A rental firm hires out handling equipment to plants that coat, print and trim flat panels. Its customers need sheets lifted between pallets and a conveyor for two or three shifts a day. They need a floor-mounted palletizing robot with a gripper for panels. Each unit moves to a new site several times a year and is set up by people who don't know it well. It gets driven into its end stops, fed with mixed panel sizes and serviced on site with ordinary tools. Fresh coatings must not be marked, and panels often lie flat on each other.

The robot works indoors in coating dust at 5 to 40 °C. Sites supply 400 V three-phase and air at 6 bar. The control cabinet is a separate purchase. The firm's other tools fit a flange with a 63 H7 bore and, on a 125 mm circle, ten M10 threads and two 10 mm dowel holes; this must be kept.

It is a middle-priced product, made at 200 a year. The maker machines and assembles in house, and buys castings, forgings, sheet metal, weldments, extrusions, mouldings, rubber goods, drives and controls from regular suppliers.

| Need | Target or limit |
|---|---|
| Load at the flange, gripper included | 160 kg |
| Heaviest panel | 100 kg |
| Smallest panel, smooth and airtight | 1,400 × 700 mm |
| Reach, swing axis to flange axis | 3,080 mm |
| Stack 1.8 m from the swing axis | from 150 to 1,600 mm high |
| Swing | full circle, 120°/s loaded |
| Floor space under the foot | 1,400 × 1,000 mm |
| Mass with gripper | 1,700 kg at most |
| Drives, gears and connections | IP54 |
| Run into any end stop at 250 mm/s, drive pushing | nothing but cheap wear parts to change |
| Air supply fails | panel held for 60 s |

# The design

**What the load asks for**

A 100 kg panel and a gripper that I estimate at 68 kg make 168 kg. That is more than the 160 kg asked for, so I size the arm for 168 kg. The panels stay flat all the time, so the tool needs three movements in space and a turn about the vertical.

A six-axis arm would do this, but its wrist drives would have to hold the tool level. With the flange 240 mm ahead of the wrist pivot, that is 168 × 9.81 × 0.24 = 396 N m all day, and every extra 10 kg out there costs the shoulder about 250 N m. I choose four axes and let two parallelograms keep the flange level. A rear link runs from a fixed post to a crank at the elbow, and an upper link from the crank to the wrist. The tool then only translates, so the drives feel its weight at the wrist pivot and the post takes the tilting moment.

**Reach, and what it does to the shoulder**

The shoulder stands 230 mm ahead of the swing axis. The lower arm is 1,280 mm and the forearm 1,350 mm. The elbow opens to 14° short of straight, where the two span 2,610 mm. With 230 and 240 added, the reach is 3,080 mm; at 15° it would be 3 mm short.

The load alone puts 168 × 9.81 × 2.61 = 4.3 kN m on the shoulder. With the arm's own weight I estimate 9.9 kN m. A 37 N m motor through a 203.5:1 reducer at 80% gives 6.0 kN m. Rather than double the drive, I add a gas spring. Its 34 kN on a lever of 143 mm gives 4.9 kN m with the arm fully forward. The worst remainder is about 5.2 kN m by estimate, 86% of the rating. Lifting at 20°/s at full reach takes 5.95 kN m RMS, 99% of it, so the motor's heating must be worked out for the real cycle. The spring's front eye sits ahead of the shoulder axis. The spring is longest with the arm 14° back, and leaning either way from there compresses it.

The elbow could be driven from the turntable by a rod, which would keep its motor and reducer off the arm. They weigh 87 kg and cost the shoulder 87 × 9.81 × 1.28 = 1.1 kN m. But the elbow's 12 kN m peak on a 400 mm crank would put 30 kN of reversing force in that rod, beside two levelling links. I put the drive at the joint. Load and wrist ask about 2.8 kN m of it and the forearm about 0.5, against 32 × 192.75 × 0.8 = 4.9 kN m.

For the swing, a motor on the turntable drives 24 teeth into 96 and then a hollow 35.6:1 reducer. At 3,000 rpm that is 126°/s. With about 3,000 kg m² at full reach, the 7 kN m peak gives 2.3 rad/s², so 120°/s takes under a second. The flange has 81:1 and 400 N m. A 2 × 1 m panel and the gripper come to about 62 kg m², so it gets 6.5 rad/s².

**Holding a panel without touching its edges**

A fork needs a gap beneath the panel, and stacked sheets have none. A few large suction cups suit one panel size. I use three foam-faced vacuum bars, 800 × 120 mm at a pitch of 570 mm, with 171 cells. Each cell has a valve that shuts if it lies open. At 0.6 bar a cell of 758 mm² holds 45.5 N. The smallest panel covers 153 cells, so 6,960 N. At the swing's top speed of 140°/s and full reach, the panel pulls outward at 18.4 m/s². With a friction of 0.5 that asks 981 + 3,680 = 4,660 N, so 1.5 times is in hand. A swung panel should have twice, also while it speeds up or brakes: with a panel on, the controller holds the swing to 120°/s and 2.3 rad/s², together 15.3 m/s², and keeps the panel within that when the arm moves as well. This asks 981 + 3,060 = 4,040 N, and 6,960 N is only 1.7 times that. So I take ejectors that draw up to 0.85 bar, and the controller starts to swing a panel only when all three vacuum switches read 0.7 bar.

The frame is slotted 40 × 80 aluminium profile, sawn and screwed, so a bent rail can be replaced on site. Each bar floats by 22 mm on springs to forgive a badly taught height.

**Iron near the floor, aluminium at the end**

At 200 a year, sand casting suits the hollow, curved bodies; welding them would mean many fitted plates and machining after stress relief. Base, turntable, post, lower arm, crank and links are ductile iron. Forearm and wrist are A356-T6, which I estimate spares the shoulder 1.4 kN m. Casting asks for 1.5° of draft, cored windows and machining stock on the seats.

The lower arm is a closed box with 15 mm walls. An 18 mm bulkhead lies above the fork that takes the gas spring. Pins are turned 42CrMo4. The link joints have matched tapered roller pairs, 50 × 72 mm, which take out the play that would tilt the tool. Crank and wrist have pairs of 60 × 95 mm. Motors, reducers, gas spring, bearings, seals, rotary union and vacuum valves are bought.

**End stops that get used**

For a full circle, the swing's stop must lie beyond half a turn both ways, which a fixed lug and block can't give. A loose cam meets a buffer at 168° and slips 14° before it holds, at 182°.

The levelling links line up when the forearm is 38.4° above level. The controller stops it at 25°, a switch cuts the drives at 27°, and a lug meets a bumper on the crank at 30°. Without a panel, the elbow's peak torque gives about 51 kN there. With the lower arm 45° back, the rear link has a lever of only 133 mm on the crank, so it takes 51 × 202 / 133 = 77 kN. The post therefore has a doubled tab, six M16 screws and two 20 mm dowels.

**Cables**

The robot cables are rated for ±180° of twist per metre. The tube through the swing reducer is 256 mm long; half a turn taken in it alone would be 700°/m. So the lines lie loose on a tray in the base, round the axis, before they climb the tube. About 1.6 m then shares the half turn, 113°/m. Shoulder, elbow and wrist each have an open loop on the far side between rubber-lined clamps. Air and signals cross the flange axis in a rotary union.

**Assembly and service**

The swing reducer goes under the turntable, and both go on the base. The harness is drawn in with the swing at zero, the tray closes the base, and this goes on the floor plate. Then come post, shoulder reducer, lower arm, gas spring (pinned in empty and charged with the arm upright), crank and rear link, forearm, wrist and upper link. The gripper is built on a bench and comes off at the flange once its middle bar is unhooked. Each gear room has a nipple, a relief valve and a drain. Eight M20 bolts hold the foot: 8 × 110 kN × 0.12 × 0.37 m = 39 kN m by friction, against 7.

**Check against the brief**

- Load at the flange: missed by estimate in the heat with 168 kg, and still to be load-tested. The shoulder reducer's bearings are the tight spot: I estimate 45.5 kN on them at worst in normal running, against 46 allowed. But gas charged at 20 °C pushes 34 × 20 / 293 = 2.3 kN harder at 40 °C. The shoulder needs a reducer with stronger bearings, as a weaker charge would take its motor past the rating in lifts at full reach.
- Panel of 100 kg, from 1,400 × 700 mm: open. At 0.7 bar the smallest panel is held with 6,960 × 0.7 / 0.6 = 8,120 N, barely twice the 4,040 N asked. The foam's friction on coated and dusty sheets, guessed at 0.5, and the vacuum reached must be measured. The bars span 1,260 mm, and a panel must lie under all three.
- Reach: met, 2,610 + 470 = 3,080 mm with the elbow 14° short of straight. The forearm passes beside the lower arm, and the clamps of the elbow's cable loop come nearer each other as it opens, so the loop isn't pulled.
- Stack: met. At 1.8 m the foam reaches down to 150 mm and up to 1,850 mm with the gripper turned either way.
- Swing: met, ±180° and 126°/s at rated torque.
- Floor space: met, 1,250 × 900 mm.
- Mass: met at an estimated 1,470 kg.
- IP54: to be tested on motors, plugs, gear rooms and connector box. Base and arms are open and drain downward.
- End stops: missed. At peak torque the elbow's lift stop also dents the crank's bearings, which are then changed with the bumper. The crank needs a larger bearing pair, set wider apart: the 51 and 77 kN act beside it and tilt it with some 11 kN m. At the shoulder's forward stop, 73 kN from the bumper and 34 kN from the gas spring add up to some 85 kN on the shoulder reducer's bearings, well over the 46 kN allowed. That bumper must move above the axis, to push against the gas spring, and farther out. At the present 245 mm the bearings would take about 73 − 34 = 39 kN, but 76 − 29 = 47 kN with the gas 15% low, which the drive still holds. At the rear stop some 45 and 31 kN add up to about 70 kN on the same bearings, so its bumper must move below the axis; room for both has to be worked out, since the arm's lug would then swing through the web that ties the tower to the shoulder's drum. At the elbow's folding stop, 12 kN m on 235 mm puts 51 kN on a reducer smaller than the shoulder's; that bumper must move farther out, or the reducer needs stronger bearings. The stops don't absorb a full-speed run either; the controller must brake first. Some limits have no hard stop: the controller alone keeps the elbow from opening beyond 14° short of straight with the arm forward, the forearm off the flange motor at 107° below level, and a gripper turned crosswise off the forearm from 17° above level. The first two need bumpers, the elbow's just past the 14° that the reach takes, and a place for each has to be worked out; for the third, and to brake before every stop, I ask for safety-rated position and speed limits in the cabinet.
- Air failure: to be tested; I estimate two minutes.
- Tool flange and supplies: met, with a 63 mm bore, ten M10 threads and two 10 mm dowel holes on a 125 mm circle, 400 V motors and 6 bar ejectors.
- Marks on fresh coatings: to be tested with the foam at 0.85 bar, the most that the ejectors draw.
- Price: not costed.
- Two or three shifts a day: not shown. The life of reducers, bearings and castings has to be worked out for the customers' cycles.
- Moves and service: open. The floor plate has twelve anchor holes, but the anchors aren't sized, and lifting points and a transport lock must be added. Charging the gas spring takes a nitrogen kit, which the firm has to be asked about.

The cable loops need a life test. The elbow's is the tightest, and its sleeve rests on the forearm's hub when the elbow is well folded.

**Before release**

The model that follows doesn't have the changes to the end stops yet: the crank's larger bearings, the new places of the shoulder's two bumpers, the change at the elbow's folding stop, and the two bumpers that are missing. It also lacks the stronger shoulder reducer, the lifting points and the transport lock. All of them hold up its release.

design.py (build123d, millimetres) builds the pieces and their assembly, and ends with product, the parts list, where each made piece names the folder of its shop programs. Its other words: bodies: what moves as one, the first standing still; joins: how the copies of a body hold; joints: a tree, each at 0 in the pose drawn; stops: copies that meet at the end of a range; loops: pins that close a linkage; couples: gears, screws, belts and cables; followers: pushed along until they touch; springs: their two ends; cables: drawn only; order: each copy with the way it comes from, and how far; show: about six seconds of the product at work; stands: false if it is held, hung or bolted down; mounted: what a wall, door or bench holds; pushed: stays until it is moved on; carries: the load of its use; yearly: how many are made in a year; spec: the ratings, loads, sizes and flows of such a product; drives: what moves each axis; tools: tool points with their payload; unit: two parts of one bought reducer or screw. Part 1 of 5:

FILE: design.py
"""Four-axis palletizing robot, 160 kg at 3080 mm, with a foam vacuum gripper for panels.

The arm points to -x. The levelling links lie on the near side (-y), the motors on the far side.
An outline is a list of corners (x, y) or (x, y, radius) and of circles about(x, y, radius), anticlockwise.
A turned profile is a list of steps (diameter, length).
"""
import math
from functools import cache
from types import SimpleNamespace as Sizes

from build123d import *


UP, DOWN, NEAR, FAR, FRONT, REAR = (0, 0, 1), (0, 0, -1), (0, -1, 0), (0, 1, 0), (-1, 0, 0), (1, 0, 0)


def polar(radius, angle, centre=(0, 0)):
    return centre[0] + radius * math.cos(math.radians(angle)), centre[1] + radius * math.sin(math.radians(angle))


def bolt_circle(count, diameter, start=0, centre=(0, 0)):
    return [polar(diameter / 2, start + 360 * k / count, centre) for k in range(count)]


def four(x, y):
    return [(x, y), (-x, y), (-x, -y), (x, -y)]


def shifted(points, by):
    return [(x + by[0], y + by[1]) for x, y in points]


def radial(points, angle, centre=(0, 0)):
    """An outline given along and across a ray from the centre."""
    return [(*polar(across, angle + 90, polar(along, angle, centre)), *rest) for along, across, *rest in points]


def on_side(points, y):
    return [(x, y, z) for x, z in points]


def on_level(points, z):
    return [(x, y, z) for x, y in points]


def about(x, y, radius):
    return x, y, radius, "circle"


# Axes and links
SHOULDER_X, SHOULDER_Z = -230, 685
LOWER_ARM, FOREARM, WRIST_REACH = 1280, 1350, 240
CRANK_FRONT, CRANK_REAR = (-315, 250), (370, 182)
ELBOW_Z, WRIST_X = SHOULDER_Z + LOWER_ARM, SHOULDER_X - FOREARM
FLANGE_X = WRIST_X - WRIST_REACH
SHOULDER = (SHOULDER_X, SHOULDER_Z)
POST_PIN = (SHOULDER_X + CRANK_REAR[0], SHOULDER_Z + CRANK_REAR[1])
LINK_Y = -165

# Shop standards
DRAFT, STOCK, LEAD_IN = 1.5, 4, 1
CLAMP_HOLE = 6.6  # castings are screwed to the machine's table
PITCH = {3: 0.5, 4: 0.7, 5: 0.8, 6: 1, 8: 1.25, 10: 1.5, 12: 1.75, 16: 2, 20: 2.5}
TAP_DRILL = {3: 2.5, 4: 3.3, 5: 4.2, 6: 5, 8: 6.8, 10: 8.5, 12: 10.2, 16: 14, 20: 17.5}
CLEARANCE = {3: 3.4, 4: 4.5, 5: 5.5, 6: 6.6, 8: 9, 10: 11, 12: 13.5, 16: 17.5, 20: 22}
COUNTERBORE = {4: 8, 6: 11, 8: 15, 10: 18, 12: 20, 16: 26, 20: 33}
# Outside of the sleeved bundles to deck, elbow and wrist, and of hose and cable on the gripper; a clamp's rubber liner is tighter by its grip
BUNDLES = {"Large cable clamp": 41, "Cable clamp": 31, "Small cable clamp": 24, "Hose clamp": 16}
CLAMP_RISE, CLAMP_WIDE, CLAMP_BAND, LINER_THICK, LINER_GRIP = 45, 20, 3, 3, 0.6
CLAMP_SPACER = 60  # under three clamps, it holds the loops clear of the swing motor, the shoulder's stops and the wrist's ear
GUARD_THICK, GUARD_LIP = 2, 6  # U-profile round the windows that the harness passes
DRAIN = Sizes(thread=12, pitch=1.5, drill=10.5, cross=9, deep=12, plug=10)  # grease outlets, beyond each reducer from its nipple
ZERO_HOLE = (8, 12)  # H7; the two pins of a gauge enter one on each side of a joint when this stands at zero
BOND_FACE, EARTH_LUG, TOOTHED_WASHER = (16, 1), (6.4, 12, 1), (6.4, 11, 0.7)  # earth points are spot-faced and left bare
# Cables and hose are PUR-sheathed robot grades, rated for a twist of +-180 degrees a metre and for moving bends of six diameters.
# The harness: diameter of each line, then radius and angle of its lane in each bundle that it runs in
HARNESS = {"swing power": (14, (12, 83)), "swing encoder": (7, (2.9, 138)), "shoulder power": (14, (12, 193)), "shoulder encoder": (7, (15.5, 236)),
           "elbow power": (14, (11.7, 346), (7, 3)), "elbow encoder": (7, (14.5, 288), (10.5, 286)), "earth": (4, (17, 52), (12, 52)),
           "flange power": (10, (14, 138), (8.5, 133), (5, 0)), "flange encoder": (7, (13.7, 35), (10.5, 80), (7, 90)),
           "air": (10, (6.5, 268), (9, 204), (5, 180)), "tool": (6, (14.5, 261), (11, 250), (7, 270)), "linkage switch": (4, (15.2, 309), (12, 314), (8.6, 306))}
CAP_HEAD = {3: (5.5, 2.5), 4: (7, 3), 5: (8.5, 4), 6: (10, 5), 8: (13, 6), 10: (16, 8), 12: (18, 10), 16: (24, 14), 20: (30, 17)}

# Servo motors: flange face at z = 0, shaft toward -z
BIG_FRAME = dict(square=180, corner=116, plate=20, spigot=114.3, holes=bolt_circle(4, 200, 45), screw=12,
                 shaft=35, shaft_length=79, key=10, rotor=96, cap=125, cap_length=70, plugs=(40, 23))
MAIN_MOTOR = Sizes(**BIG_FRAME, length=320)
ELBOW_MOTOR = Sizes(**BIG_FRAME, length=280)
WRIST_MOTOR = Sizes(square=130, corner=83, plate=12, spigot=110, holes=bolt_circle(4, 145, 45), screw=8,
                    shaft=22, shaft_length=55, key=6, rotor=64, cap=130, cap_length=40, plugs=(23, 23), length=185)
SPIGOT_LENGTH, SHAFT_COLLAR, KEY_HEIGHT, SOCKET_BACK, SOCKET_HEIGHT, PLUG_LENGTH = 4, 5, 3, 45, 22, {23: 45, 40: 65}

# Cycloidal reducers: output face at z = 0, motor toward +z
RATIOS = {"shoulder": 203.52, "elbow": 192.75, "flange": 81}
SHOULDER_GEAR = Sizes(carrier=315, carrier_length=145, race=10, body=353, nose=8, length=170, lip=236, flange=395, flange_z=(141, 166),
                      case_holes=bolt_circle(24, 375, 7.5), case_screw=12, seal_z=141, seal_d=357, motor=MAIN_MOTOR, motor_z=210)
ELBOW_GEAR = Sizes(carrier=244, carrier_length=105, race=12, body=284, nose=7, length=130, lip=236, flange=325, flange_z=(7, 53),
                   case_holes=bolt_circle(24, 304, 7.5), case_screw=10, seal_z=53, seal_d=288, motor=ELBOW_MOTOR, motor_z=170)
WRIST_GEAR = Sizes(carrier=108, carrier_length=78, race=7, body=134, nose=6, length=90, lip=90, flange=168, flange_z=(42, 67),
                   case_holes=bolt_circle(16, 152, 11.25), case_screw=6, seal_z=67, seal_d=139, motor=WRIST_MOTOR, motor_z=150)
CARRIER_BOLTS, CARRIER_DOWEL, CARRIER_SINK, PILOT_DEPTH = bolt_circle(18, 200), (0, -66), 19, 4
CARRIER_DIAMOND = Sizes(diameter=10, length=30, shank=14, tight=0.025, play=0.04, land=2)  # the pilot centres the carrier, and this pin only sets its angle
CARRIER_O_RINGS = {"Inner carrier": 172, "Outer carrier": 228}
CARRIER_DRAIN_R, SHOULDER_DRAIN_ANGLE, ELBOW_DRAIN_ANGLE = 69, 110, -10
PLATE_SCREWS, GREASE_PORTS = bolt_circle(8, 262, 22.5), bolt_circle(2, 208)
PLATE_STUDS = [(114, -72), (0, -130)]  # the harness's clamp takes the first at the shoulder and the second at the elbow
MOTOR_PLATE = Sizes(outside=[(235.97, 5), (290, 40)], bore=[(200, 17), (66, 10), (72, 12), (114.3, 6)], start=-5)
MOTOR_PLATE_THICK = MOTOR_PLATE.outside[1][1]

# Floor plate
PLATE_SIZE, PLATE_X, PLATE_THICK, PLATE_CLIP = (1250, 900), 45, 30, 85
ANCHORS = [(x + PLATE_X, y) for spot in ((550, 95), (550, 285), (465, 375)) for x, y in four(*spot)]
ANCHOR_D = 18

# Base
FOOT, FOOT_CORNER, FOOT_PAD, FOOT_UNDER, FOOT_TOP, PAD_TOP = 680, 65, 170, 46, 66, 72
FOOT_BOLTS, FOOT_SINK, FOOT_DOWELS = four(300, 220) + four(220, 300), 20, [(268, -268), (-268, -268)]
FOOT_DIAMOND = Sizes(diameter=20, length=60, shank=21, tight=0.04, play=0.08, land=3)  # the first dowel places the base, and this pin at the second only sets its angle
BASE_CLAMPS = [(-318, -100), (-318, 100), *four(100, 318)]
BASE_EARTH = (528, 12, 54)
BULKHEAD = Sizes(x=300, thick=15, z=110, window=80)  # shuts the connector box off from the base's hollow
CABLE_ENTRY = Sizes(square=100, thick=10, screws=four(41, 41), spread=1.8)
BASE_SEAT, BASE_DECK_UNDER, BASE_ROOF, BASE_TOP, BASE_PILOT = 195, 168, 171, 270, 200
BASE_CONE = [(0, FOOT_UNDER), (296, FOOT_UNDER), (295, 90, 20), (232, 212, 12), (230, BASE_TOP, 4), (0, BASE_TOP)]
BASE_WELL = [(0, BASE_SEAT + STOCK), (163, BASE_SEAT + STOCK), (166, BASE_SEAT - 4, 3), (206, BASE_SEAT - 4, 8), (210, 280), (0, 280)]
WEAR_STRIP = (547, 553, 35)  # a butted hoop that keeps the harness off the cast wall; it stands on the cable tray, and the cone begins at its top edge
BASE_ROOM = [(0, 10), (279, 10), (277, FOOT_UNDER + WEAR_STRIP[2], 15), (233, BASE_ROOF, 15), (158, BASE_ROOF, 3),
             (155, BASE_DECK_UNDER - STOCK), (96, BASE_DECK_UNDER - STOCK), (95, 210), (0, 210)]
BOX_PLAN = [(150, -130), (355, -130, 20), (410, -162, 20), (600, -162), (600, 162), (410, 162, 20), (355, 130, 20), (150, 130)]
BOX_BOTTOM, BOX_TOP = 36, 228
BOX_ROOMS = [([(200, 54), (600, 54), (600, 208), (256, 208, 10), (256, 158), (200, 158)], 112), ([(422, 54, 12), (600, 54), (600, 208), (422, 208, 12)], 138)]
BASE_RIB = Sizes(angle=138, inner=220, outer=296, thick=40, top=232)
BASE_DRAIN_R, BASE_DRAIN_Z, DRAIN_O_RING = 147, 181, 16
BASE_DRAIN, NECK_HOLE = polar(BASE_DRAIN_R, BASE_RIB.angle), Sizes(radius=232, angle=185, z=243)
LID_PLANE = Plane((526, 0, 132), x_dir=FAR, z_dir=(polar(1, 10)[0], 0, polar(1, 10)[1]))
LID_SIZE, LID_THICK, GASKET_OPENING, GASKET_THICK, LIMITER = (316, 188), 5, (276, 156), 5, (6.4, 9, 3.5)
LID_SCREWS = [(x, y) for x in (-148, 148) for y in (-72, 0, 72)] + [(0, -86), (0, 86)]
SIGNAL_SOCKET = Sizes(at=(-68, 42), cutout=(82, 35), screws=four(51.5, 16))  # Han 16B panel cut-out
POWER_SOCKET = Sizes(at=(-68, -48), cutout=(108, 35), screws=four(65, 16))  # Han 24B panel cut-out
SOCKETS = SIGNAL_SOCKET, POWER_SOCKET
AIR_INLET, EARTH_STUDS, BATTERY, BATTERY_SCREWS = (116, -50), [(x, -3) for x in (-118, -18, -68)], (58, -50), [(-36, 0), (36, 0)]
LID_THREADS = [spot for socket in SOCKETS for spot in shifted(socket.screws, socket.at)] + shifted(BATTERY_SCREWS, BATTERY)
BOARD_AT, BOARD_SIZE, BOARD_THICK, BOARD_HOLES, STANDOFF = (68, 28), (110, 70), 1.6, four(50, 30), 14
BOARD_SOCKETS, STANDOFF_HOLE = {"J1": (-33.75, -20), "J2": (17.5, -20), "J3": (42.5, -20), "J4": (3.75, 20), "J5": (28.75, 20), "J6": (-38.75, 20)}, 4.2
# The swing's loop: from a clamp under the base's roof the lines lie loose and greased on a tray, round the axis, then curl in and climb the cable tube.
# Nothing ties or grips them between that clamp and the sleeve that begins in the tube's top
BASE_STUD, SWING_LOOP = (0, 215, BASE_ROOF), Sizes(radius=250, z=FOOT_UNDER + 23, spread=1.3, top=395)
TRAY, TRAY_SCREWS = Sizes(outer=305, inner=275, notch=266, corner=5, thick=2, drain=20), bolt_circle(6, 580, 30)  # the notch clears the connector box
# Swing stop: the cam's tip meets a buffer on the block's horn, and the cam then slips in its slots, so that the hard stop lies just beyond
# half a turn either way. A dowel under the horn takes the blow, and the zeroing pin goes on into the base. Horn, buffers
STOP_BLOCK = Sizes(front=302, back=482, high=40, slope=20, wide=60, horn=(50, 110), head=(30, 54), root=4, seat=231, screws=[(371, 0), (414, 0), (445, 0)])
BLOCK_PAD, ZERO_PIN_X, STOP_PAD = (392, 0, 188, 72), 392, (50, 25)
HORN_X, STOP_DOWEL, ZERO_PIN = STOP_BLOCK.front + STOP_BLOCK.horn[0] / 2, (20, 40), (10, 80)
# The cam hangs on the heads of its screws. Both its faces are ground, so that the plate's rolling tolerance can't take up its play.
CAM = Sizes(inner=235, outer=292, tip=364, span=38, flare=12, plate=20, thick=19.2, play=0.6, slot_r=258, slot_wide=20.8, travel=14, slots=(162, 198))
CAM_SCREW = Sizes(shoulder=20, length=40, thread=16, thread_length=22, head=30, head_high=14, key=10)  # ISO 7379
CAM_SCREWS = [polar(CAM.slot_r, angle) for angle in CAM.slots]

# Swing drive
SWING_FACE, SWING_SEAT = 327, 335
CAM_Z = SWING_FACE - CAM.play - CAM.thick
SWING_GEAR = Sizes(case=464, case_z=275, body=380, carrier=320, race=14, sleeve=120, sleeve_bore=100, hub=190, gear_pilot=130)
SWING_CASE_SCREWS, SWING_CARRIER_SCREWS, CENTRE_GEAR_SCREWS = bolt_circle(12, 416), bolt_circle(12, 270, BASE_RIB.angle + 15), bolt_circle(6, 164)
MODULE, GEAR_TEETH, PINION_TEETH, BACKLASH, GEAR_Z, GEAR_WIDE, GEAR_WEB = 3, 96, 24, 0.15, 355, 24, 12
SWING_MOTOR_ANGLE, SWING_MOTOR_Z = 75, 526
SWING_MOTOR_AT = polar(MODULE * (GEAR_TEETH + PINION_TEETH) / 2, SWING_MOTOR_ANGLE)
CENTRE_GEAR = Sizes(outside=[(MODULE * (GEAR_TEETH + 2), GEAR_WIDE)], bore=[(SWING_GEAR.gear_pilot, GEAR_WEB), (250, GEAR_WIDE - GEAR_WEB)], start=0)
PINION = Sizes(outside=[(MODULE * (PINION_TEETH + 2), 28), (64, 29), (55.02, 18), (54, 93)], bore=[(42, 93), (MAIN_MOTOR.shaft, MAIN_MOTOR.shaft_length - SHAFT_COLLAR + 1)], start=0)
PINION_SEAT, KEYWAY_TOP = -SHAFT_COLLAR - PINION.bore[1][1], MAIN_MOTOR.shaft / 2 + KEY_HEIGHT + 0.3
# The pinion's bearing takes the tooth force off the motor's shaft; its outer ring floats in a seat that is bored with the motor's.
# The pair runs at 12.5 m/s: it comes carburised and ground from the reducer's maker, like the other input gears.
PINION_BEARING, PINION_WASHER = (55, 90, 18), (9, 40, 4)
PINION_BEARING_Z = SWING_MOTOR_Z - SHAFT_COLLAR - PINION.outside[3][1] - PINION_BEARING[2]
SLEEVE_BEARING, SLEEVE_BEARING_Z, TUBE_SEAL = (120, 150, 16), 385, (90, 110, 12)
CABLE_TUBE = Sizes(outside=[(122, 8), (89.95, 248)], bore=[(80, 256)], start=-8, nose=(85, 7), mouth=5)  # the nose is the lead-in of DIN 3760
TUBE_Z, TUBE_SCREWS, TUBE_O_RING = BASE_SEAT - 8, bolt_circle(4, 110, 45), 96

# Turntable
DECK_UNDER, DECK_TOP = 400, 428
TURNTABLE_DISC = [(0, SWING_FACE - STOCK), (296, SWING_FACE - STOCK), (297, 356, 6), (272, 364, 8), (272, 386, 8), (292, DECK_UNDER), (0, DECK_UNDER)]
GEAR_ROOM = [(0, 300), (228, 300), (228, SWING_SEAT - STOCK), (184, SWING_SEAT - STOCK), (180, 394, 10), (98, 394, 6), (95, 381), (71, 381), (70, 397), (50, 397), (48, 440), (0, 440)]
# Pockets between the case screws open downward, on the dry side of the O-ring; none at the pinion, shorter ones at the cam's screws
DISC_POCKET, DISC_POCKET_DEEP = [(200, -34, 10), (253, -48, 12), (253, 48, 12), (200, 34, 10)], 81
CAM_POCKET = [(200, -36, 10), (240, -47, 10), (240, 47, 10), (200, 36, 10)]
DISC_POCKETS = {angle: CAM_POCKET if CAM.slots[0] < angle < CAM.slots[1] else DISC_POCKET for angle in range(15, 360, 30) if angle != SWING_MOTOR_ANGLE}
NECK_RECESS, NECK_RECESS_R, NECK_RECESS_DEEP = (0, 382, 130, 34, 12), 300, 52  # in place of a pocket behind the pinion, open outward
DECK_PLAN = [(-352, 58, 15), (-352, -83, 15), (-158, -286, 40), (240, -286, 10), (305, -135, 20), (305, -60, 20), about(0, 0, 297)]
WALL_NEAR, WALL_FAR, WALL_SEAT, DRUM_R = -80, 55, 51, 205
WALL_OUTLINE = [(-340, 415), (-105, 415), (-105, 515, 30), about(*SHOULDER, DRUM_R), (-388, 535, 80)]
WALL_POCKET = [(-322, 434, 8), (-200, 434, 8), (-200, 484, 8), (-280, 488, 100), (-372, 556, 7)]
WALL_FAR_POCKET = [(-184, 434, 8), (-122, 434, 8), (-122, 520, 8), (-184, 488, 8)]
DECK_CLAMPS, WALL_CLAMPS = [(230, -225), (248, -190)], [(-290, 455), (-230, 455), (-150, 462), (66, 626), (95, 626)]
CHEEK_Y = (-285, -257)
CHEEK_OUTLINE = [(-150, 402), (255, 402, 30), (308, 424, 20), (330, 470, 30), (392, 514, 15), (392, 548, 15), (332, 598, 30), (304, 642, 20),
                 (175, 644, 200), (10, 568, 350), (-112, 430, 60), (-150, 424)]
CHEEK_WINDOW, CHEEK_PAD, CHEEK_HOLES = (82, 459, 100, 60), (165, 455), [(232, 580), (336, 528)]
TOWER_Y = (-112, -70)
TOWER_OUTLINE = [(108, 415), (296, 415), (326, 520, 40), (326, 644, 20), (-45, 644), (-45, 608), (108, 608, 25)]
TIE_WEB, TIE_Z, TIE_THICK = [(-46, -92), (120, -92), (120, -78), (4, -48, 110), (-30, 30), (-46, 30)], 626, 34  # leads the balancer's thrust into the drum
TOWER_PAD = [(112, 548, 8), (238, 548, 4), (238, 514, 8), (322, 514, 8), (322, 640, 18), (112, 640, 8)]
TOWER_POCKET = [(135, 445, 10), (272, 445, 10), (285, 500, 10), (135, 500, 10)]
TOWER_LEDGE, TOWER_LEDGE_Y = (194, 629, 176, 27, 5), -130
GUSSET, GUSSET_YS, GUSSET_THICK = [(-262, 345), (-262, 405), (-348, 405), (-348, 396), (-288, 345)], (-70, -12, 46), 18
SWING_PORTS, DECK_STUD = [(135, 20), (-135, 95)], (-98, 170, DECK_TOP)
PEDESTAL_D, PEDESTAL_BORE, PEDESTAL_PLATE = 130, 96, 28
# The pinion's room ends above the reducer's seat, which stays whole over its O-ring
PINION_ROOM = [(0, 347), (43, 347, 4), (43, 396), (41, 400), (41, 428), (PEDESTAL_BORE / 2, 436), (PEDESTAL_BORE / 2, 540), (0, 540)]
STOP_R, STOP_Y, STOP_ANGLES, BUMPER = 245, -55, (207, 44), (40, 25)
# The shoulder's bumpers are met just past its range. The rear one is short, so that it stops the arm before this reaches the rear link
SHOULDER_RANGE, STOP_GAP, REAR_BUMPER = (-45, 90), 0.5, (40, 15)
SWING_ZERO, SHOULDER_ZERO_ANGLE = Sizes(radius=296.5, angle=-12, z=340), 103
POST_SCREWS = [(x, z) for x in (172, 212) for z in (570, 620)] + [(132, 620), (256, 620)]
POST_DOWELS, POST_DOWEL = [(134, 572), (298, 618)], Sizes(diameter=20, length=50, sunk=25)

# Link post
POST_OUTLINE = [(136, 660), (250, 660), (200, 800, 150), about(*POST_PIN, 44), (116, 808, 60)]
POST_POCKET = [(156, 682, 5), (218, 682, 5), (157, 808, 4)]
POST_CHANNEL, POST_CHANNEL_Y = [(100, 680, 5), (143, 680, 5), (125, 810, 5), (84, 810, 5)], (-108, -62)
POST_FAR_POCKET = [about(143, 804, 10), about(173, 814, 10)]
POST_CLAMPS = [(186, 700), (168, 750)]
POST_FOOT = [(105, 648, 5), (280, 648, 5), (280, 674, 5), (105, 674, 5)]
# The tab and the doubler over it take the lift stop's force, which is greatest with the arm leaning back
POST_TAB = [(110, 548, 12), (234, 548, 12), (234, 596, 20), (320, 596, 12), (320, 640, 20), (270, 660), (110, 660)]
POST_DOUBLER = [(152, 650), (274, 650), (206, 788, 12), (134, 788, 10)]
POST_NEAR, POST_PARTING, POST_FAR, POST_BACK = -120, -58, -42, -26

# Balancer
BALANCER_Y, BALANCER_LEVER, BALANCER_REAR = -186, 143, (280, 556)
BALANCER_FRONT = (SHOULDER_X - BALANCER_LEVER, SHOULDER_Z)
BALANCER_LENGTH = math.dist(BALANCER_FRONT, BALANCER_REAR)
BARREL_D, BARREL_SPAN, ROD_D, EYE_WIDE, FORK_GAP = 100, (48, 415), 32, 30, 36
PISTON_D, PISTON_SPAN, STROKE = 40, (365, 390), (-165, 5)
GAS_ROOM = Sizes(bore=86, liner=48, span=(68, 397))  # 1.8 litres of nitrogen before the piston and round its liner, at 240 to 270 bar
FRONT_PIN = Sizes(outside=[(88, 8), (39.96, 136)], bore=[], start=0)
PIN_GROOVE_D, PIN_GROOVE_SPAN = 32, (108, 120)  # for the set screw
PULLER_THREAD, PULLER_PLUG = (12, 24), 8  # for a slide hammer, under a flush plug
REAR_PIN = Sizes(outside=[(70, 10), (24.96, 190)], bore=[], start=0)
REAR_PIN_SCREWS = bolt_circle(2, 50, 90)

# Lower arm, from the shoulder axis
ARM_NEAR, ARM_FAR, ARM_WALL, ARM_EDGE, HEAD_R = -262, -105, 15, 14, 160
ARM_OUTLINE = [(-224, -56, 70), (-130, -80, 110), (-10, -30, 200), (108, 135, 130), (60, 340, 450), (82, 620, 3000), (94, 1090, 250),
               about(0, LOWER_ARM, HEAD_R), (-174, 1120, 500), (-186, 620, 3000), (-230, 250, 900), (-250, 20, 150)]
ARM_BEVEL, PORT_LIP = Plane((-132, ARM_NEAR, 1120), z_dir=(-1, -7, 0.04)), 5  # a facet along the near face's front edge, and the port's blended rim
# The beam is a closed box: a bulkhead of 18 lies between its hollow and the arched roof of the balancer's fork, and its walls thicken toward it
ARM_ROOM = [(-217, 118, 20), (78, 199, 24), (42, 340, 300), (66, 620, 3000), (75, 990, 20), (10, 1105, 20), (-158, 1105, 20), (-170, 620, 3000), (-204, 300, 300)]
ARM_ROOM_EDGE, ARM_DRAIN = 14, (-70, 115, 40, 70)  # the hole in the bulkhead carries the core and drains the hollow
# A plinth doubles the far wall from the reducer's flange to beyond the stop lug, and a thinner one lies under the elbow's lug
FOOT_PLINTH, FOOT_PLINTH_Y = [(-186, 30, 30), (84, 30, 30), (84, 165, 100), (52, 300, 40), (-166, 300, 50)], -88
HEAD_PLINTH, HEAD_PLINTH_Y, LUG_FILLET = [(-120, 985, 30), (56, 985, 40), (34, 1108, 20), (-120, 1108, 20)], -97, 7
FORK_Y, FORK_ARCH = (-240, -132), 32
FORK_OUTLINE = [(-320, -230, 40), (230, -230, 40), (230, 222, 40), (-208, 101, 40), (-216, 20, 100), (-204, -26, 16), (-320, -42, 40)]
HEAD_Y = -190
HEAD_STEP = [(-260, 1120), (20, 1120, 12), (135, 915), (260, 915), (260, 1500), (-260, 1500)]
HEAD_DISH = [(64, -10), (144, -10), (142, 44, 6), (84, 44, 20), (64, 14)]
NECK_POCKETS = [(-122, 1150, 70, 44, 135), (62, 1118, 62, 36, 80)]
HEAD_RIBS, HEAD_RECESS_D = (30, 150, 270), 108
FOOT_DISC = [about(0, 0, 174), (-215, 110, 20), (-236, -12, 40)]
SHOULDER_FACE_Y, ELBOW_FACE_Y = -90, -105
ARM_RECESS, ARM_RECESS_DEEP = [(-128, 98, 14), (-85, 55, 80), (-56, -16, 14), (15, 42, 200), (56, 134, 20), (-50, 126, 250)], 11
ARM_WINDOW = [(-100, 84, 8), (-76, 58, 60), (-51, 0, 8), (6, 48, 120), (32, 106, 14), (-46, 104, 150)]
ARM_EDGE_PAD, ARM_EDGE_PAD_Y = (-212, 200, 76, 30, 85), -92
ARM_PORT, ARM_PORT_D, GREASE_WINDOW = (-43, 591), 84, (BALANCER_Y, 55, 66, 52)
ARM_PADS, ARM_HOLES, PAD_SIZE, PAD_PITCH = [(-36, 278), (-36, 909)], [(10, 771), (38, 728), (-195, 147)], (78, 42), 40
ARM_PAD_HOLES = [spot for pad in ARM_PADS for spot in bolt_circle(2, PAD_PITCH, 0, pad)]
ARM_CORE_WINDOWS, CORE_WINDOW, ARM_STUDS = [(-30, 450), (5, 850)], (150, 76), [(-55, 570), (42, 970)]
ARM_EARTH = (-70, 640)
HEAD_RIM_Y, ELBOW_ZERO_ANGLE, ARM_LUG_R = -127, 10, (212, 280)
ELBOW_STOP_R, ELBOW_STOP_ANGLE, ELBOW_STOP_Y = 235, 260.7, -78

# Forearm, from the elbow axis
FOREARM_HALF, FOREARM_WALL, FOREARM_EDGE = 50, 13, 9
WINDOW_WALL = 18  # the far wall carries the twist past its windows
FOREARM_HUB_R, NOSE_LUG = 175, [(-FOREARM - 46, -47, 12), (-FOREARM - 19, -94, 12)]
FOREARM_OUTLINE = [about(0, 0, FOREARM_HUB_R), (-620, 146, 6000), (-1080, 95, 4000), about(-FOREARM, 0, 60), *NOSE_LUG, (-1250, -36, 200),
                   (-640, -38, 2500), (-330, -90, 900)]
FOREARM_ROOM = [(-112, -130, 11), (-215, 0, 150), (-90, 157, 11), (-620, 132, 6000), (-1080, 81, 3000), (-1285, 54, 15), (-1285, -22, 15), (-640, -22, 2500), (-330, -70, 900)]
FOREARM_WINDOWS, FOREARM_WINDOW = [(-368, 30), (-760, 50), (-1100, 28)], (140, 48)
NAME_PAD, STOP_FRAME, STOP_FRAME_Y, STOP_WINDOW = (-362, 31, 134, 72), (-232, 0, 76, 100), -92, (44, 56)
STOP_FRAME_BLEND = 10
FOREARM_CLAMPS = [(-416, 31), (-308, 31), (-1130, 28)]
FOREARM_PILOT, FOREARM_BORE, FOREARM_STUDS = 32, 300, [(-250, 45), (-950, 45)]

# Bell crank, from the elbow axis
CRANK_Y, CRANK_HALF, CRANK_POCKET_DEEP, CRANK_HUB_D, CRANK_HUB_LENGTH = -230, 25, 15, 128, 77
CRANK_OUTLINE = [about(0, 0, 62), (190, 88, 500), about(*CRANK_REAR, 44), (120, 160, 500), (-150, 188, 400), about(*CRANK_FRONT, 44), (-165, 120, 400)]
CRANK_POCKET = [(80, 16, 5), (184, 102, 400), (300, 134, 8), (286, 189, 8), (120, 144, 500), (-150, 171, 300), (-228, 217, 8), (-242, 188, 8), (-155, 130, 300),
                (-66, 46, 2), (-30, 80, 60), (58, 80, 60)]
CRANK_PAD, CRANK_PAD_PITCH = (-244, 228, 66, 24, -33), 36
CRANK_CLAMPS = [*bolt_circle(2, CRANK_PAD_PITCH, CRANK_PAD[4], CRANK_PAD[:2]), (313, 164)]
CRANK_SLOT = Sizes(radius=113, wide=32, start=72, arc=56)
# A lug on the forearm's hub meets a bumper on the crank's horn at 30 degrees of lift, and iron backs it 1 degree short of the levelling links' dead centre.
LIFT_STOP = Sizes(lift=30, reach=202, wide=44, angle=63, y=-74)
LIFT_LUG = [(160, 0), (226, 0, 6), (226, 44, 14), (178, 84, 10), (138, 80)]  # along and across its struck face
HORN_ROOTS = {-207: [(60, 142, 7), (264, 120, 10), (268, 190, 10), (58, 159, 7)], -186: [(110, 143, 10), (236, 112, 14), (244, 186, 14), (110, 178, 12)]}
HORN_THICK = (62, 32)  # behind the bumper's near and far edge
CRANK_DOUBLER, CRANK_DOUBLER_Y = [about(0, 0, 58), (188, 94, 500), (338, 146), (330, 210), (120, 155, 500), (-40, 164, 20)], -199
CRANK_FAR_POCKET = [(-100, 78, 6), (-100, 166, 8), (-150, 171, 150), (-228, 217, 8), (-242, 188, 8), (-155, 130, 300)]

# Levelling links
EYE_D, EYE_LENGTH, BOSS_D, BOSS_LENGTH, LINK_HALF, LINK_POCKET_DEEP, PIVOT_GAP = 100, 60, 100, 64, 25, 18, 3
UPPER_DEPTH, UPPER_POCKET, UPPER_POCKET_FIRST, UPPER_POCKET_PITCH, LINK_MARK_D = 66, (247, 38), 220, 294, 28
REAR_DEPTH, REAR_BOW, REAR_POCKET_WIDE, REAR_POCKETS = 90, 110, 56, ((145, 570), (710, 1135))
UPPER_MARKS = [(UPPER_POCKET_FIRST + (k - 0.5) * UPPER_POCKET_PITCH, 0) for k in range(5)]
REAR_MARK_ZS = (88, LOWER_ARM / 2, LOWER_ARM - 88)

# Pivots: z = 0 on the face of the boss that holds the pin, +z through the eye. A pin stops short of its socket's floor, so that it clamps
# the inner rings; the outer rings sit in P7 seats, which stay tight in warm aluminium
LINK_PIVOT = Sizes(bore=50, outer=72, seat=71.96, wide=42, seal=(56, 68, 8), spacer=12, socket=45, screw=6, screws=bolt_circle(6, 36, 30))
MAIN_PIVOT = Sizes(bore=60, outer=95, seat=94.95, wide=56, seal=(70, 88, 8), spacer=12, socket=55, screw=12, screw_seat=60)
LINK_PIN = Sizes(outside=[(49.98, 56.5), (50.02, 42), (58, 6)], bore=[], start=0.5 - LINK_PIVOT.socket)
CRANK_PIN = Sizes(outside=[(59.98, 66.5), (60.02, 56), (70, 6)], bore=[], start=0.5 - MAIN_PIVOT.socket)
LINK_SPACER = Sizes(outside=[(56, LINK_PIVOT.spacer)], bore=[(50.1, LINK_PIVOT.spacer)], start=0)
CRANK_SPACER = Sizes(outside=[(70, MAIN_PIVOT.spacer)], bore=[(60.1, MAIN_PIVOT.spacer)], start=0)
LINK_CAP = Sizes(outside=[(71.9, 9), (96, 8)], bore=[(64, 9)], start=-9)
LINK_CAP_SCREWS = bolt_circle(8, 85, 0)
CRANK_CAP = Sizes(outside=[(95.06, 8), (120, 9)], bore=[(84, 8)], start=-8)
CIRCLIP = Sizes(groove=98.5, wide=3.15, thick=3, inner=87)  # DIN 472

# Wrist, from the wrist pivot
WRIST_HALF, WRIST_WALL, WRIST_FLOOR, WRIST_FRONT, WRIST_CORNER, EAR_GAP, EAR_FACE, EAR_D = 105, 18, (-63, -33), -360, 80, 55, 112, 116
WRIST_OUTLINE = [(-368, -63), (-40, -63, 100), about(0, 0, 60), (-140, 88, 280), about(*CRANK_FRONT, 46), (-318, 160, 50), (-368, 76)]
WRIST_FAR_CUT = [(-400, 150), (-320, 150, 10), (-220, 32, 40), (-128, 32, 4), (-126, 46, 4), (-98, 46, 4), (-94, 61, 4), (-40, 61), (-40, 340), (-400, 340)]
WRIST_SHOULDER = [(-71, 142, 18), (-40, 108, 30), (45, 84, 60), (120, 84), (120, 160), (-71, 160)]  # in y and z
WRIST_WINDOW = [(-205, -5, 8), (-82, -5, 8), (-82, 24, 12), (-205, 100, 8)]
WRIST_PADS, WRIST_PAD_HOLES, WRIST_FLOOR_END = (-192, -110), (-17, -35), -88
WRIST_DRUM_D, WRIST_DRUM_BLEND, WRIST_OUTPUT_Z, WRIST_PORT_Z = 176, 6, -175, -78
HORN_WALL, HORN_BLEND, WRIST_STUD = 33, 12, (-150, WRIST_HALF, -15)
WRIST_PORTS = [((*polar(WRIST_DRUM_D / 2, angle, (-WRIST_REACH, 0)), WRIST_PORT_Z), Vector(polar(1, angle))) for angle in (90, 22.5)]
WRIST_DRAINS = [(-140, -68), (-140, 68), (-104, -40)]
# The leading edge of a flag on the forearm's nose crosses the switch 3 degrees before the stop, at 2.2 mm a degree. It runs in a slot of the floor
FLAG = Sizes(lift=27, radius=125, wide=24, angle=174, arc=15, thick=3, screws=[(-14, -68), (16, -58)])
FLAG_OUTLINE = [*radial([(FLAG.radius + s * FLAG.wide / 2, 0, 2) for s in (-1, 1)], FLAG.angle + FLAG.lift),
                (*polar(FLAG.radius + FLAG.wide / 2, FLAG.angle + FLAG.lift + FLAG.arc), 10), (-14, -81, 30), (30, -66, 6), (26, -46, 6), (-20, -54, 60)]
FLAG_SLOT = Sizes(end=-143, near=42, far=60)
LINKAGE_SWITCH, SWITCH_GAP, SWITCH_TAIL = on_side([polar(FLAG.radius, FLAG.angle)], WRIST_HALF)[0], 2, 7
WRIST_SHAFT = Sizes(outside=[(112, 16), (69.98, 85), (60.02, 56), (49.98, 40)], bore=[], start=0)
WRIST_SLEEVE = Sizes(outside=[(112, 16), (69.98, 84)], bore=[(28, 18), (17.5, 40), (50, 42)], start=0)
SLEEVE_SCREWS = bolt_circle(6, 92)
TOOL_FLANGE = Sizes(outside=[(160, 35)], bore=[(63, 18), (30, 14), (WRIST_GEAR.carrier, 3)], start=0)
TOOL_DOWELS, FLANGE_SCREWS, FLANGE_THICK = bolt_circle(2, 125), bolt_circle(9, 88, 5), 32
TOOL_DIAMOND = Sizes(diameter=10, length=20, shank=11, tight=0.025, play=0.04, land=2)  # the pilot centres the gripper, and this one pin only sets its angle
TOOL_SCREWS = [spot for k, spot in enumerate(bolt_circle(12, 125)) if k % 6]
FLANGE_Z = ELBOW_Z + WRIST_OUTPUT_Z - FLANGE_THICK
FLANGE_ZERO_ANGLE, FLANGE_ZERO_Z = 135, 9

# Gripper: z = 0 on top of the frame, under the flange
FRAME_X, FRAME_Y, RAIL_WIDE, RAIL_HIGH, INNER_RAIL_X, CROSS_RAIL_Y = 400, 850, 40, 80, 85, 200
SLOT = [(-4.1, 0), (-4.1, 4.3), (-10, 4.3), (-10, 6.5), (-4.3, 12.2), (4.3, 12.2), (10, 6.5), (10, 4.3), (4.1, 4.3), (4.1, 0)]  # slot 8, series 40
RAIL_VOID = [(17, -5), (17, 5), (11, 7.5), (5, 13), (-5, 13), (-11, 7.5), (-17, 5), (-17, -5), (-11, -7.5), (-5, -13), (5, -13), (11, -7.5)]
RAIL_HOLES = [(0, 20, 6.8), (0, -20, 6.8), *[(x, y, 5) for x, y in four(15, 35)]]
ADAPTER_SIZE, ADAPTER_THICK, ADAPTER_PILOT, ADAPTER_HOLE = (200, 400), 20, (62.96, 5), 20
ADAPTER_SCREWS, ADAPTER_SINK = four(INNER_RAIL_X, 180) + four(INNER_RAIL_X, 125), 10
# Air and signals cross the flange axis in a rotary union round the tool flange; a pin in the wrist's floor holds its stator by a fork
UNION = Sizes(bore=160.4, race=204, outer=256, foot=18, high=50, fork=12, sink=12, screws=bolt_circle(4, 182, 45))
TORQUE_PIN, TORQUE_PIN_R, TORQUE_PIN_ANGLE = Sizes(shoulder=16, length=80, thread=12, thread_length=18, head=24, head_high=11, key=8), 116, 45  # ISO 7379
TORQUE_PIN_AT = (*polar(TORQUE_PIN_R, TORQUE_PIN_ANGLE, (-WRIST_REACH, 0)), WRIST_FLOOR[0])
CORNER_PLATE, CORNER_THICK, CORNER_SCREWS = [(0, 0, 3), (110, 0, 3), (110, 40, 3), (40, 110, 3), (0, 110, 3)], 6, [(20, 55), (20, 90), (55, 20), (90, 20)]
ANGLE_LEG, ANGLE_THICK, ANGLE_LENGTH, ANGLE_HOLE = 40, 5, 76, 24
BAR_YS, BAR_LENGTH, BAR_WIDE, BAR_HIGH, BAR_TOP, FOAM_THICK, END_CAP_THICK = (-570, 0, 570), 800, 120, 60, -182, 20, 4
BAR_ROOM = [(-48, -26), (48, -26), (48, -18), (56, -18), (56, 18), (48, 18), (48, 26), (16, 26), (12, 12), (-12, 12), (-16, 26), (-48, 26), (-48, 18), (-56, 18),
            (-56, -18), (-48, -18)]
BAR_PORTS, SUCTION_HOLES, FOAM_CELL = four(53.5, 23.5), [(40 * i, 36 * j) for i in range(-9, 10) for j in (-1, 0, 1)], (30, 26, 5)

CELL_VALVE = Sizes(thread=5, length=6, across=8, head=3, bore=2)  # one in each cell of the foam; it shuts if the cell lies open
CAP_GASKET, CAP_GASKET_FITTED, BAR_RIB = 2, 1.6, 18
BAR_HALF = BAR_LENGTH / 2 - END_CAP_THICK - CAP_GASKET_FITTED
EJECTOR_X, VACUUM_SWITCH_X, EJECTOR_PORTS = 210, 120, [(5, 13), (-5, 4.5)]  # drive air and blow-off
STEM_X, STEM_Y, BLOCK_SIZE, BLOCK_SCREW_X, BAR_TRAVEL = 340, 45, (72, BAR_WIDE, 22), 22, 22
BAR_THREADS = [(s * STEM_X + u * BLOCK_SCREW_X, 0) for s, u in four(1, 1)]
HANGER_SPAN, HANGER_LENGTH, HANGER_THICK, HANGER_SCREWS = (-16, 60), 124, 10, [(40, -30), (40, 30)]
SPRING = Sizes(wire=2.5, outer=18, coils=14, free=82, fitted=69)  # 6.6 N/mm: 15 of float press the foam with 15 kPa
BUSH = Sizes(bore=10, outer=12, length=10, flange=18, flange_thick=1)
HANGER_GAP = SPRING.fitted + BUSH.flange_thick
# A stem's plain foot is pressed into an H7 socket of the block, and a screw draws it down on the floor
STEM_SOCKET = (12, 15)
STEM = Sizes(outside=[(12.04, STEM_SOCKET[1]), (12.5, SPRING.fitted - BAR_TRAVEL), (9.8, BAR_TRAVEL + BUSH.flange_thick + HANGER_THICK)], bore=[], start=-STEM_SOCKET[1], edge=0.3)
STEM_WASHER = (6.4, 17, 3)  # DIN 6340, hardened; a screw centres it and draws it on 34 mm2 of the stem's end face
BRACKET = Sizes(x=186, wide=80, span=(-36, 82), slot=(20, 34, 76, 14), screws=[(x, -RAIL_HIGH / 4) for x in (-25, 25)], valve=[(-6, 66), (-26, 66)])
SENSOR_BRACKET = Sizes(y=-308, wide=24, span=(-205, -5), screws=[(0, -RAIL_HIGH / 4), (0, -3 * RAIL_HIGH / 4)], sensor=(0, -182))
BRACKET_THICK, VALVE_THICK = 5, 20
SADDLE_X, HOSE_CLAMP_X = 182, 260
FRAME_TOP = FLANGE_Z - ADAPTER_THICK


# Sketching and feature helpers

def side(y):
    """The upright plane at y, seen from the near side."""
    return Plane.XZ.offset(-y)


def level(z):
    return Plane.XY.offset(z)


def outline(nodes):
    """A face bounded by tangents from node to node, with arcs at the corners and round the circles."""
    spots, count = [Vector(n[0], n[1]) for n in nodes], len(nodes)
    radii = [n[2] if len(n) == 4 else 0 for n in nodes]
    runs = []
    for k in range(count):
        j = (k + 1) % count
        span = spots[j] - spots[k]
        way = span.normalized().rotate(Axis.Z, math.degrees(math.asin((radii[k] - radii[j]) / span.length)))
        out = Vector(way.Y, -way.X)
        runs.append((spots[k] + out * radii[k], spots[j] + out * radii[j], way))
    turns = []
    for k, node in enumerate(nodes):
        (_, start, before), (end, _, after) = runs[k - 1], runs[k]
        if len(node) == 2:
            turns.append([start])
        elif len(node) == 4:
            sweep = math.degrees(math.atan2(before.cross(after).Z, before.dot(after))) % 360
            turns.append([start, spots[k] + (start - spots[k]).rotate(Axis.Z, sweep / 2), end])
        else:
            half = math.radians(before.get_angle(after)) / 2
            back = node[2] * math.tan(half)
            turns.append([start - before * back, start + (after - before).normalized() * node[2] * (1 / math.cos(half) - 1), start + after * back])
    edges = []
    for k, turn in enumerate(turns):
        assert (turn[0] - turns[k - 1][-1]).dot(runs[k - 1][2]) > 0, f"no room for the radius at {nodes[k]}"
        edges.append(Edge.make_line(turns[k - 1][-1], turn[0]))
        if len(turn) == 3:
            edges.append(Edge.make_three_point_arc(*turn))
    return Face(Wire(edges))


def oblong(x, y, length, wide, angle=0):
    return [about(*polar((length - wide) / 2, angle + turn, (x, y)), wide / 2) for turn in (0, 180)]


def rounded_box(x, y, length, wide, radius):
    return [(x + u, y + v, radius) for u, v in four(length / 2, wide / 2)]


def drafted(nodes, plane, depth, edge=0):
    """An outline drawn out of a plane with foundry draft, its far edge rounded."""
    face = outline(nodes)
    solid = Solid.extrude_taper(face if face.normal_at().Z > 0 else -face, (0, 0, abs(depth)), DRAFT)
    if edge:
        solid = solid.fillet(edge, solid.faces().sort_by(Axis.Z)[-1].edges())
    return plane * (solid if depth > 0 else solid.mirror(Plane.XY))


def prism(nodes, plane, depth):
    return Solid.extrude(plane * outline(nodes), plane.z_dir * depth)


def slab(nodes, near, parting, far, edge=0):
    """A cast body between two y, drafted both ways from its parting."""
    return drafted(nodes, side(parting), parting - near, edge).fuse(drafted(nodes, side(parting), parting - far, edge))


def spun(nodes, plane=Plane.XY):
    """A half section (radius, height) turned about a plane's normal."""
    return plane * Solid.revolve(Plane.XZ * outline(nodes), 360, Axis.Z)


def boss(spot, way, diameter, length, edge=0):
    plane = Plane(spot, z_dir=way)
    cone = Solid.make_cone(diameter / 2, diameter / 2 - length * math.tan(math.radians(DRAFT)), length, plane)
    return cone.fillet(edge, cone.faces().sort_by(Axis(spot, way))[-1].edges()) if edge else cone


def rod(spot, way, diameter, length):
    return Solid.make_cylinder(diameter / 2, length, Plane(spot, z_dir=way))


def cut(*solids):
    add(list(solids), mode=Mode.SUBTRACT)


def drill(spots, way, *steps, lead=0, point=False):
    """Stepped holes from each spot; a step is (diameter, depth from the spot). lead chamfers the mouth, point leaves the drill's cone."""
    section, top = [(0, 0)], 0
    for diameter, depth in steps:
        section += [(diameter / 2, top), (diameter / 2, depth)]
        top = depth
    if lead:
        section[1:2] = [(steps[0][0] / 2 + lead, 0), (steps[0][0] / 2, lead)]
    cut(*[spun([*section, (0, top + 0.3 * diameter * point)], Plane(spot, z_dir=way)) for spot in spots])


def tap(spots, way, size, depth):
    """Blind threads, drilled three pitches deeper."""
    drill(spots, way, (size, depth), (TAP_DRILL[size], depth + 3 * PITCH[size]))


def counterbore(spots, way, size, sink, depth):
    drill(spots, way, (COUNTERBORE[size], sink), (CLEARANCE[size], depth))


def countersink(spots, way, size, depth):
    drill(spots, way, (CLEARANCE[size], depth), lead=(2.24 * size - CLEARANCE[size]) / 2)


def outlet(mouth, length):
    """A grease way from the mouth of its plug."""
    drill([mouth.offset(1).origin], -mouth.z_dir, (DRAIN.thread, DRAIN.deep + 1), (DRAIN.drill, length + 1), point=True)


def zero_hole(*mouths):
    for mouth in mouths:
        drill([mouth.offset(1).origin], -mouth.z_dir, (ZERO_HOLE[0], ZERO_HOLE[1] + 1), point=True)


def face_off(spot, way, diameter):
    """Takes the stock off a cast pad, down to the spot."""
    cut(rod(spot, way, diameter, 2 * STOCK))


def stepped(steps, start, inside=False, edge=0.5):
    """The (radius, z) line of a turned outside or bore, with its sharp edges chamfered."""
    line, z, sign = [], start, -1 if inside else 1
    for k, (diameter, length) in enumerate(steps):
        radius = diameter / 2
        neck = inside and diameter == min(steps)[0]
        before, after = (sign * (diameter - steps[j][0]) > 4 * edge and not neck if 0 <= j < len(steps) else True for j in (k - 1, k + 1))
        line += [(radius - sign * edge, z), (radius, z + edge)] if before else [(radius, z)]
        z += length
        line += [(radius, z - edge), (radius - sign * edge, z)] if after else [(radius, z)]
    return line


def turned_lines(piece):
    """Outside and bore of a turned piece; a bore shorter than the piece is blind."""
    outside, bore = stepped(piece.outside, piece.start, edge=getattr(piece, "edge", 0.5)), stepped(piece.bore, piece.start, inside=True)
    if hasattr(piece, "nose"):
        outside[-2:] = [(outside[-2][0], outside[-1][1] - piece.nose[1]), (piece.nose[0] / 2, outside[-1][1])]
    if bore and bore[-1][1] < outside[-1][1]:
        bore[-2:] = [(bore[-2][0], bore[-1][1]), (0, bore[-1][1])]
    return outside, bore


def turned(piece):
    outside, bore = turned_lines(piece)
    closing = [] if bore and bore[-1][0] else [(0, outside[-1][1])]
    return spun(outside + closing + (bore[::-1] or [(0, piece.start)]))


def ring(bore, outer, z0, z1):
    return spun([(bore / 2, z0), (outer / 2, z0), (outer / 2, z1), (bore / 2, z1)])


def gear_outline(teeth):
    """Involute spur teeth of 20 degrees, the first one on +x."""
    pitch, pressure = MODULE * teeth / 2, math.radians(20)
    base, root, tip = pitch * math.cos(pressure), pitch - 1.25 * MODULE, pitch + MODULE + 0.2

    def half_angle(radius):
        roll = math.acos(min(base / radius, 1))
        return math.degrees((math.pi * MODULE / 2 - BACKLASH) / (2 * pitch) + math.tan(pressure) - pressure - math.tan(roll) + roll)

    foot, edges = max(base, root), []
    for k in range(teeth):
        middle = 360 * k / teeth
        rise, fall = ([polar(r, middle + s * half_angle(r)) for r in (root, foot, (foot + tip) / 2, tip)] for s in (-1, 1))
        edges += [Edge.make_three_point_arc(*rise[1:]), Edge.make_line(rise[3], fall[3]), Edge.make_three_point_arc(*fall[1:]),
                  Edge.make_line(fall[0], polar(root, middle + 360 / teeth - half_angle(root)))]
        if foot > root:
            edges += [Edge.make_line(*rise[:2]), Edge.make_line(*fall[:2])]
    return Face(Wire(edges))


def seat_frame(centre, radius, angle, y, turn):
    """A bumper's seat on a ray from a joint; its normal looks along the circle."""
    (x, z), (u, w) = polar(radius, angle, centre), polar(1, angle + turn)
    return Plane((x, y, z), x_dir=FAR, z_dir=(u, 0, w))


SHOULDER_BUMPERS = [seat_frame(SHOULDER, STOP_R, angle, STOP_Y, turn) for angle, turn in zip(STOP_ANGLES, (-90, 90))]
ELBOW_BUMPER = seat_frame((0, LOWER_ARM), ELBOW_STOP_R, ELBOW_STOP_ANGLE, ELBOW_STOP_Y, -90)
SWING_PADS = [Plane((HORN_X, s * STOP_BLOCK.head[0] / 2, CAM_Z + CAM.thick / 2 - STOP_BLOCK.seat), z_dir=(0, s, 0)) for s in (-1, 1)]


def on_rim(plane, radius, angle, centre=(0, 0), parting=None):
    """The mouth of a radial hole, looking outward. A cast rim has the radius at its parting."""
    if parting is not None:
        radius -= abs(plane.origin.Y - parting) * math.tan(math.radians(DRAFT))
    return Plane(plane.from_local_coords(polar(radius, angle, centre)), z_dir=plane.from_local_coords(polar(1, angle)) - plane.origin)


SWING_OUTLET = on_rim(level(BASE_DRAIN_Z), BASE_RIB.outer - (BASE_DRAIN_Z - FOOT_TOP) * math.tan(math.radians(DRAFT)), BASE_RIB.angle)
SHOULDER_OUTLET = Plane(on_side([polar(CARRIER_DRAIN_R, SHOULDER_DRAIN_ANGLE)], FORK_Y[1])[0], z_dir=NEAR)
ELBOW_OUTLET = on_rim(side(HEAD_RIM_Y), HEAD_R, ELBOW_DRAIN_ANGLE, (0, LOWER_ARM), BALANCER_Y)
ELBOW_DRAIN = on_side([polar(CARRIER_DRAIN_R, ELBOW_DRAIN_ANGLE, (0, LOWER_ARM))], ELBOW_FACE_Y)[0]
FLANGE_OUTLET = Plane((0, 0, 0), z_dir=DOWN)
OUTLET_LENGTHS = {"swing": round((SWING_OUTLET.origin - Vector(*BASE_DRAIN, BASE_DRAIN_Z)).length), "shoulder": SHOULDER_FACE_Y - FORK_Y[1] + 2, "elbow": HEAD_R - CARRIER_DRAIN_R + 3}
# The swing's gauge stands on the zeroing pin; the shoulder's is one pin, through the arm's lug into the drum.
TURNTABLE_ZEROS = [on_rim(level(SWING_ZERO.z), SWING_ZERO.radius, SWING_ZERO.angle), on_rim(side(STOP_Y), DRUM_R, SHOULDER_ZERO_ANGLE, SHOULDER, 0)]
LUG_ZERO, HEAD_ZERO = on_rim(side(STOP_Y), ARM_LUG_R[1], SHOULDER_ZERO_ANGLE), on_rim(side(HEAD_RIM_Y), HEAD_R, ELBOW_ZERO_ANGLE, (0, LOWER_ARM), BALANCER_Y)
FOREARM_ZERO = on_rim(side(-FOREARM_HALF / 2), FOREARM_HUB_R, ELBOW_ZERO_ANGLE, parting=0)
WRIST_ZERO = on_rim(level(WRIST_PORT_Z), WRIST_DRUM_D / 2, FLANGE_ZERO_ANGLE, (-WRIST_REACH, 0))
FLANGE_ZERO = on_rim(level(FLANGE_ZERO_Z), TOOL_FLANGE.outside[0][0] / 2, FLANGE_ZERO_ANGLE)


def clamp_holes(points, near, far):
    drill(on_side(points, near), FAR, (CLAMP_HOLE, far - near))


def socket_core(centre, y, way, pivot):
    """The core of a pin's socket, with its print."""
    mouth, diameter = on_side([centre], y - way[1] * STOCK)[0], pivot.bore - 2 * STOCK
    return boss(mouth, way, diameter, pivot.socket, 4).fuse(boss(mouth, -Vector(way), diameter, 25))


def pin_socket(centre, y, way, pivot, length):
    """A blind H7 bore for a link pin, and from the boss's other end the screws that draw it in and a jacking thread."""
    back, end = tuple(-v for v in way), y + way[1] * length
    drill(on_side([centre], y), way, (pivot.bore, pivot.socket), lead=LEAD_IN)
    counterbore(on_side(shifted(pivot.screws, centre), end), back, pivot.screw, length - pivot.socket - 12, length - pivot.socket)
    drill(on_side([centre], end), back, (8, length - pivot.socket))


def link_eye(centre, y, way):
    """Bearing seat, seal seat and cap threads of a link pivot, all from the cap's face at y."""
    face_off((centre[0], y, centre[1]), tuple(-v for v in way), EYE_D + 4)
    drill(on_side([centre], y), way, (LINK_PIVOT.seat, LINK_PIVOT.wide - LINK_CAP.start), (LINK_PIVOT.seal[1], EYE_LENGTH + 1), lead=LEAD_IN)
    tap(on_side(shifted(LINK_CAP_SCREWS, centre), y), way, 4, 10)


def main_bearing_seat(centre, y, depth, length):
    """Seat of a 60 x 95 pair, from the near face at y: circlip groove, shoulder, and the seal's seat beyond."""
    drill(on_side([centre], y), FAR, (MAIN_PIVOT.seat, depth), (MAIN_PIVOT.seal[1], length + 1), lead=LEAD_IN)
    cut(rod((centre[0], y + depth - MAIN_PIVOT.wide, centre[1]), NEAR, CIRCLIP.groove, CIRCLIP.wide))


# Base

def make_floor_plate():
    with BuildPart() as plate:
        with BuildSketch() as plan:
            with Locations((PLATE_X, 0)):
                Rectangle(*PLATE_SIZE)
            chamfer(plan.vertices(), PLATE_CLIP)
        extrude(amount=PLATE_THICK)
        drill(on_level(ANCHORS, PLATE_THICK), DOWN, (ANCHOR_D, PLATE_THICK))
        drill(on_level(FOOT_BOLTS + FOOT_DOWELS, PLATE_THICK), DOWN, (20, PLATE_THICK))
    return plate.part


@cache
def base_rooms():
    """The hollow under the deck and the connector box, with the bulkhead between them."""
    with BuildPart() as rooms:
        add([spun(BASE_ROOM), *[prism(nodes, side(half), 2 * half) for nodes, half in BOX_ROOMS]])
        cut(prism(four(FOOT / 2, BASE_TOP), Plane.YZ.offset(BULKHEAD.x), -BULKHEAD.thick))
        add(rod((BULKHEAD.x, 0, BULKHEAD.z), FRONT, BULKHEAD.window, BULKHEAD.thick))
    return rooms.part


ENTRY_PLANE, NECK_THREAD = Plane((BULKHEAD.x, 0, BULKHEAD.z), x_dir=UP, z_dir=REAR), on_rim(level(NECK_HOLE.z), NECK_HOLE.radius, NECK_HOLE.angle)
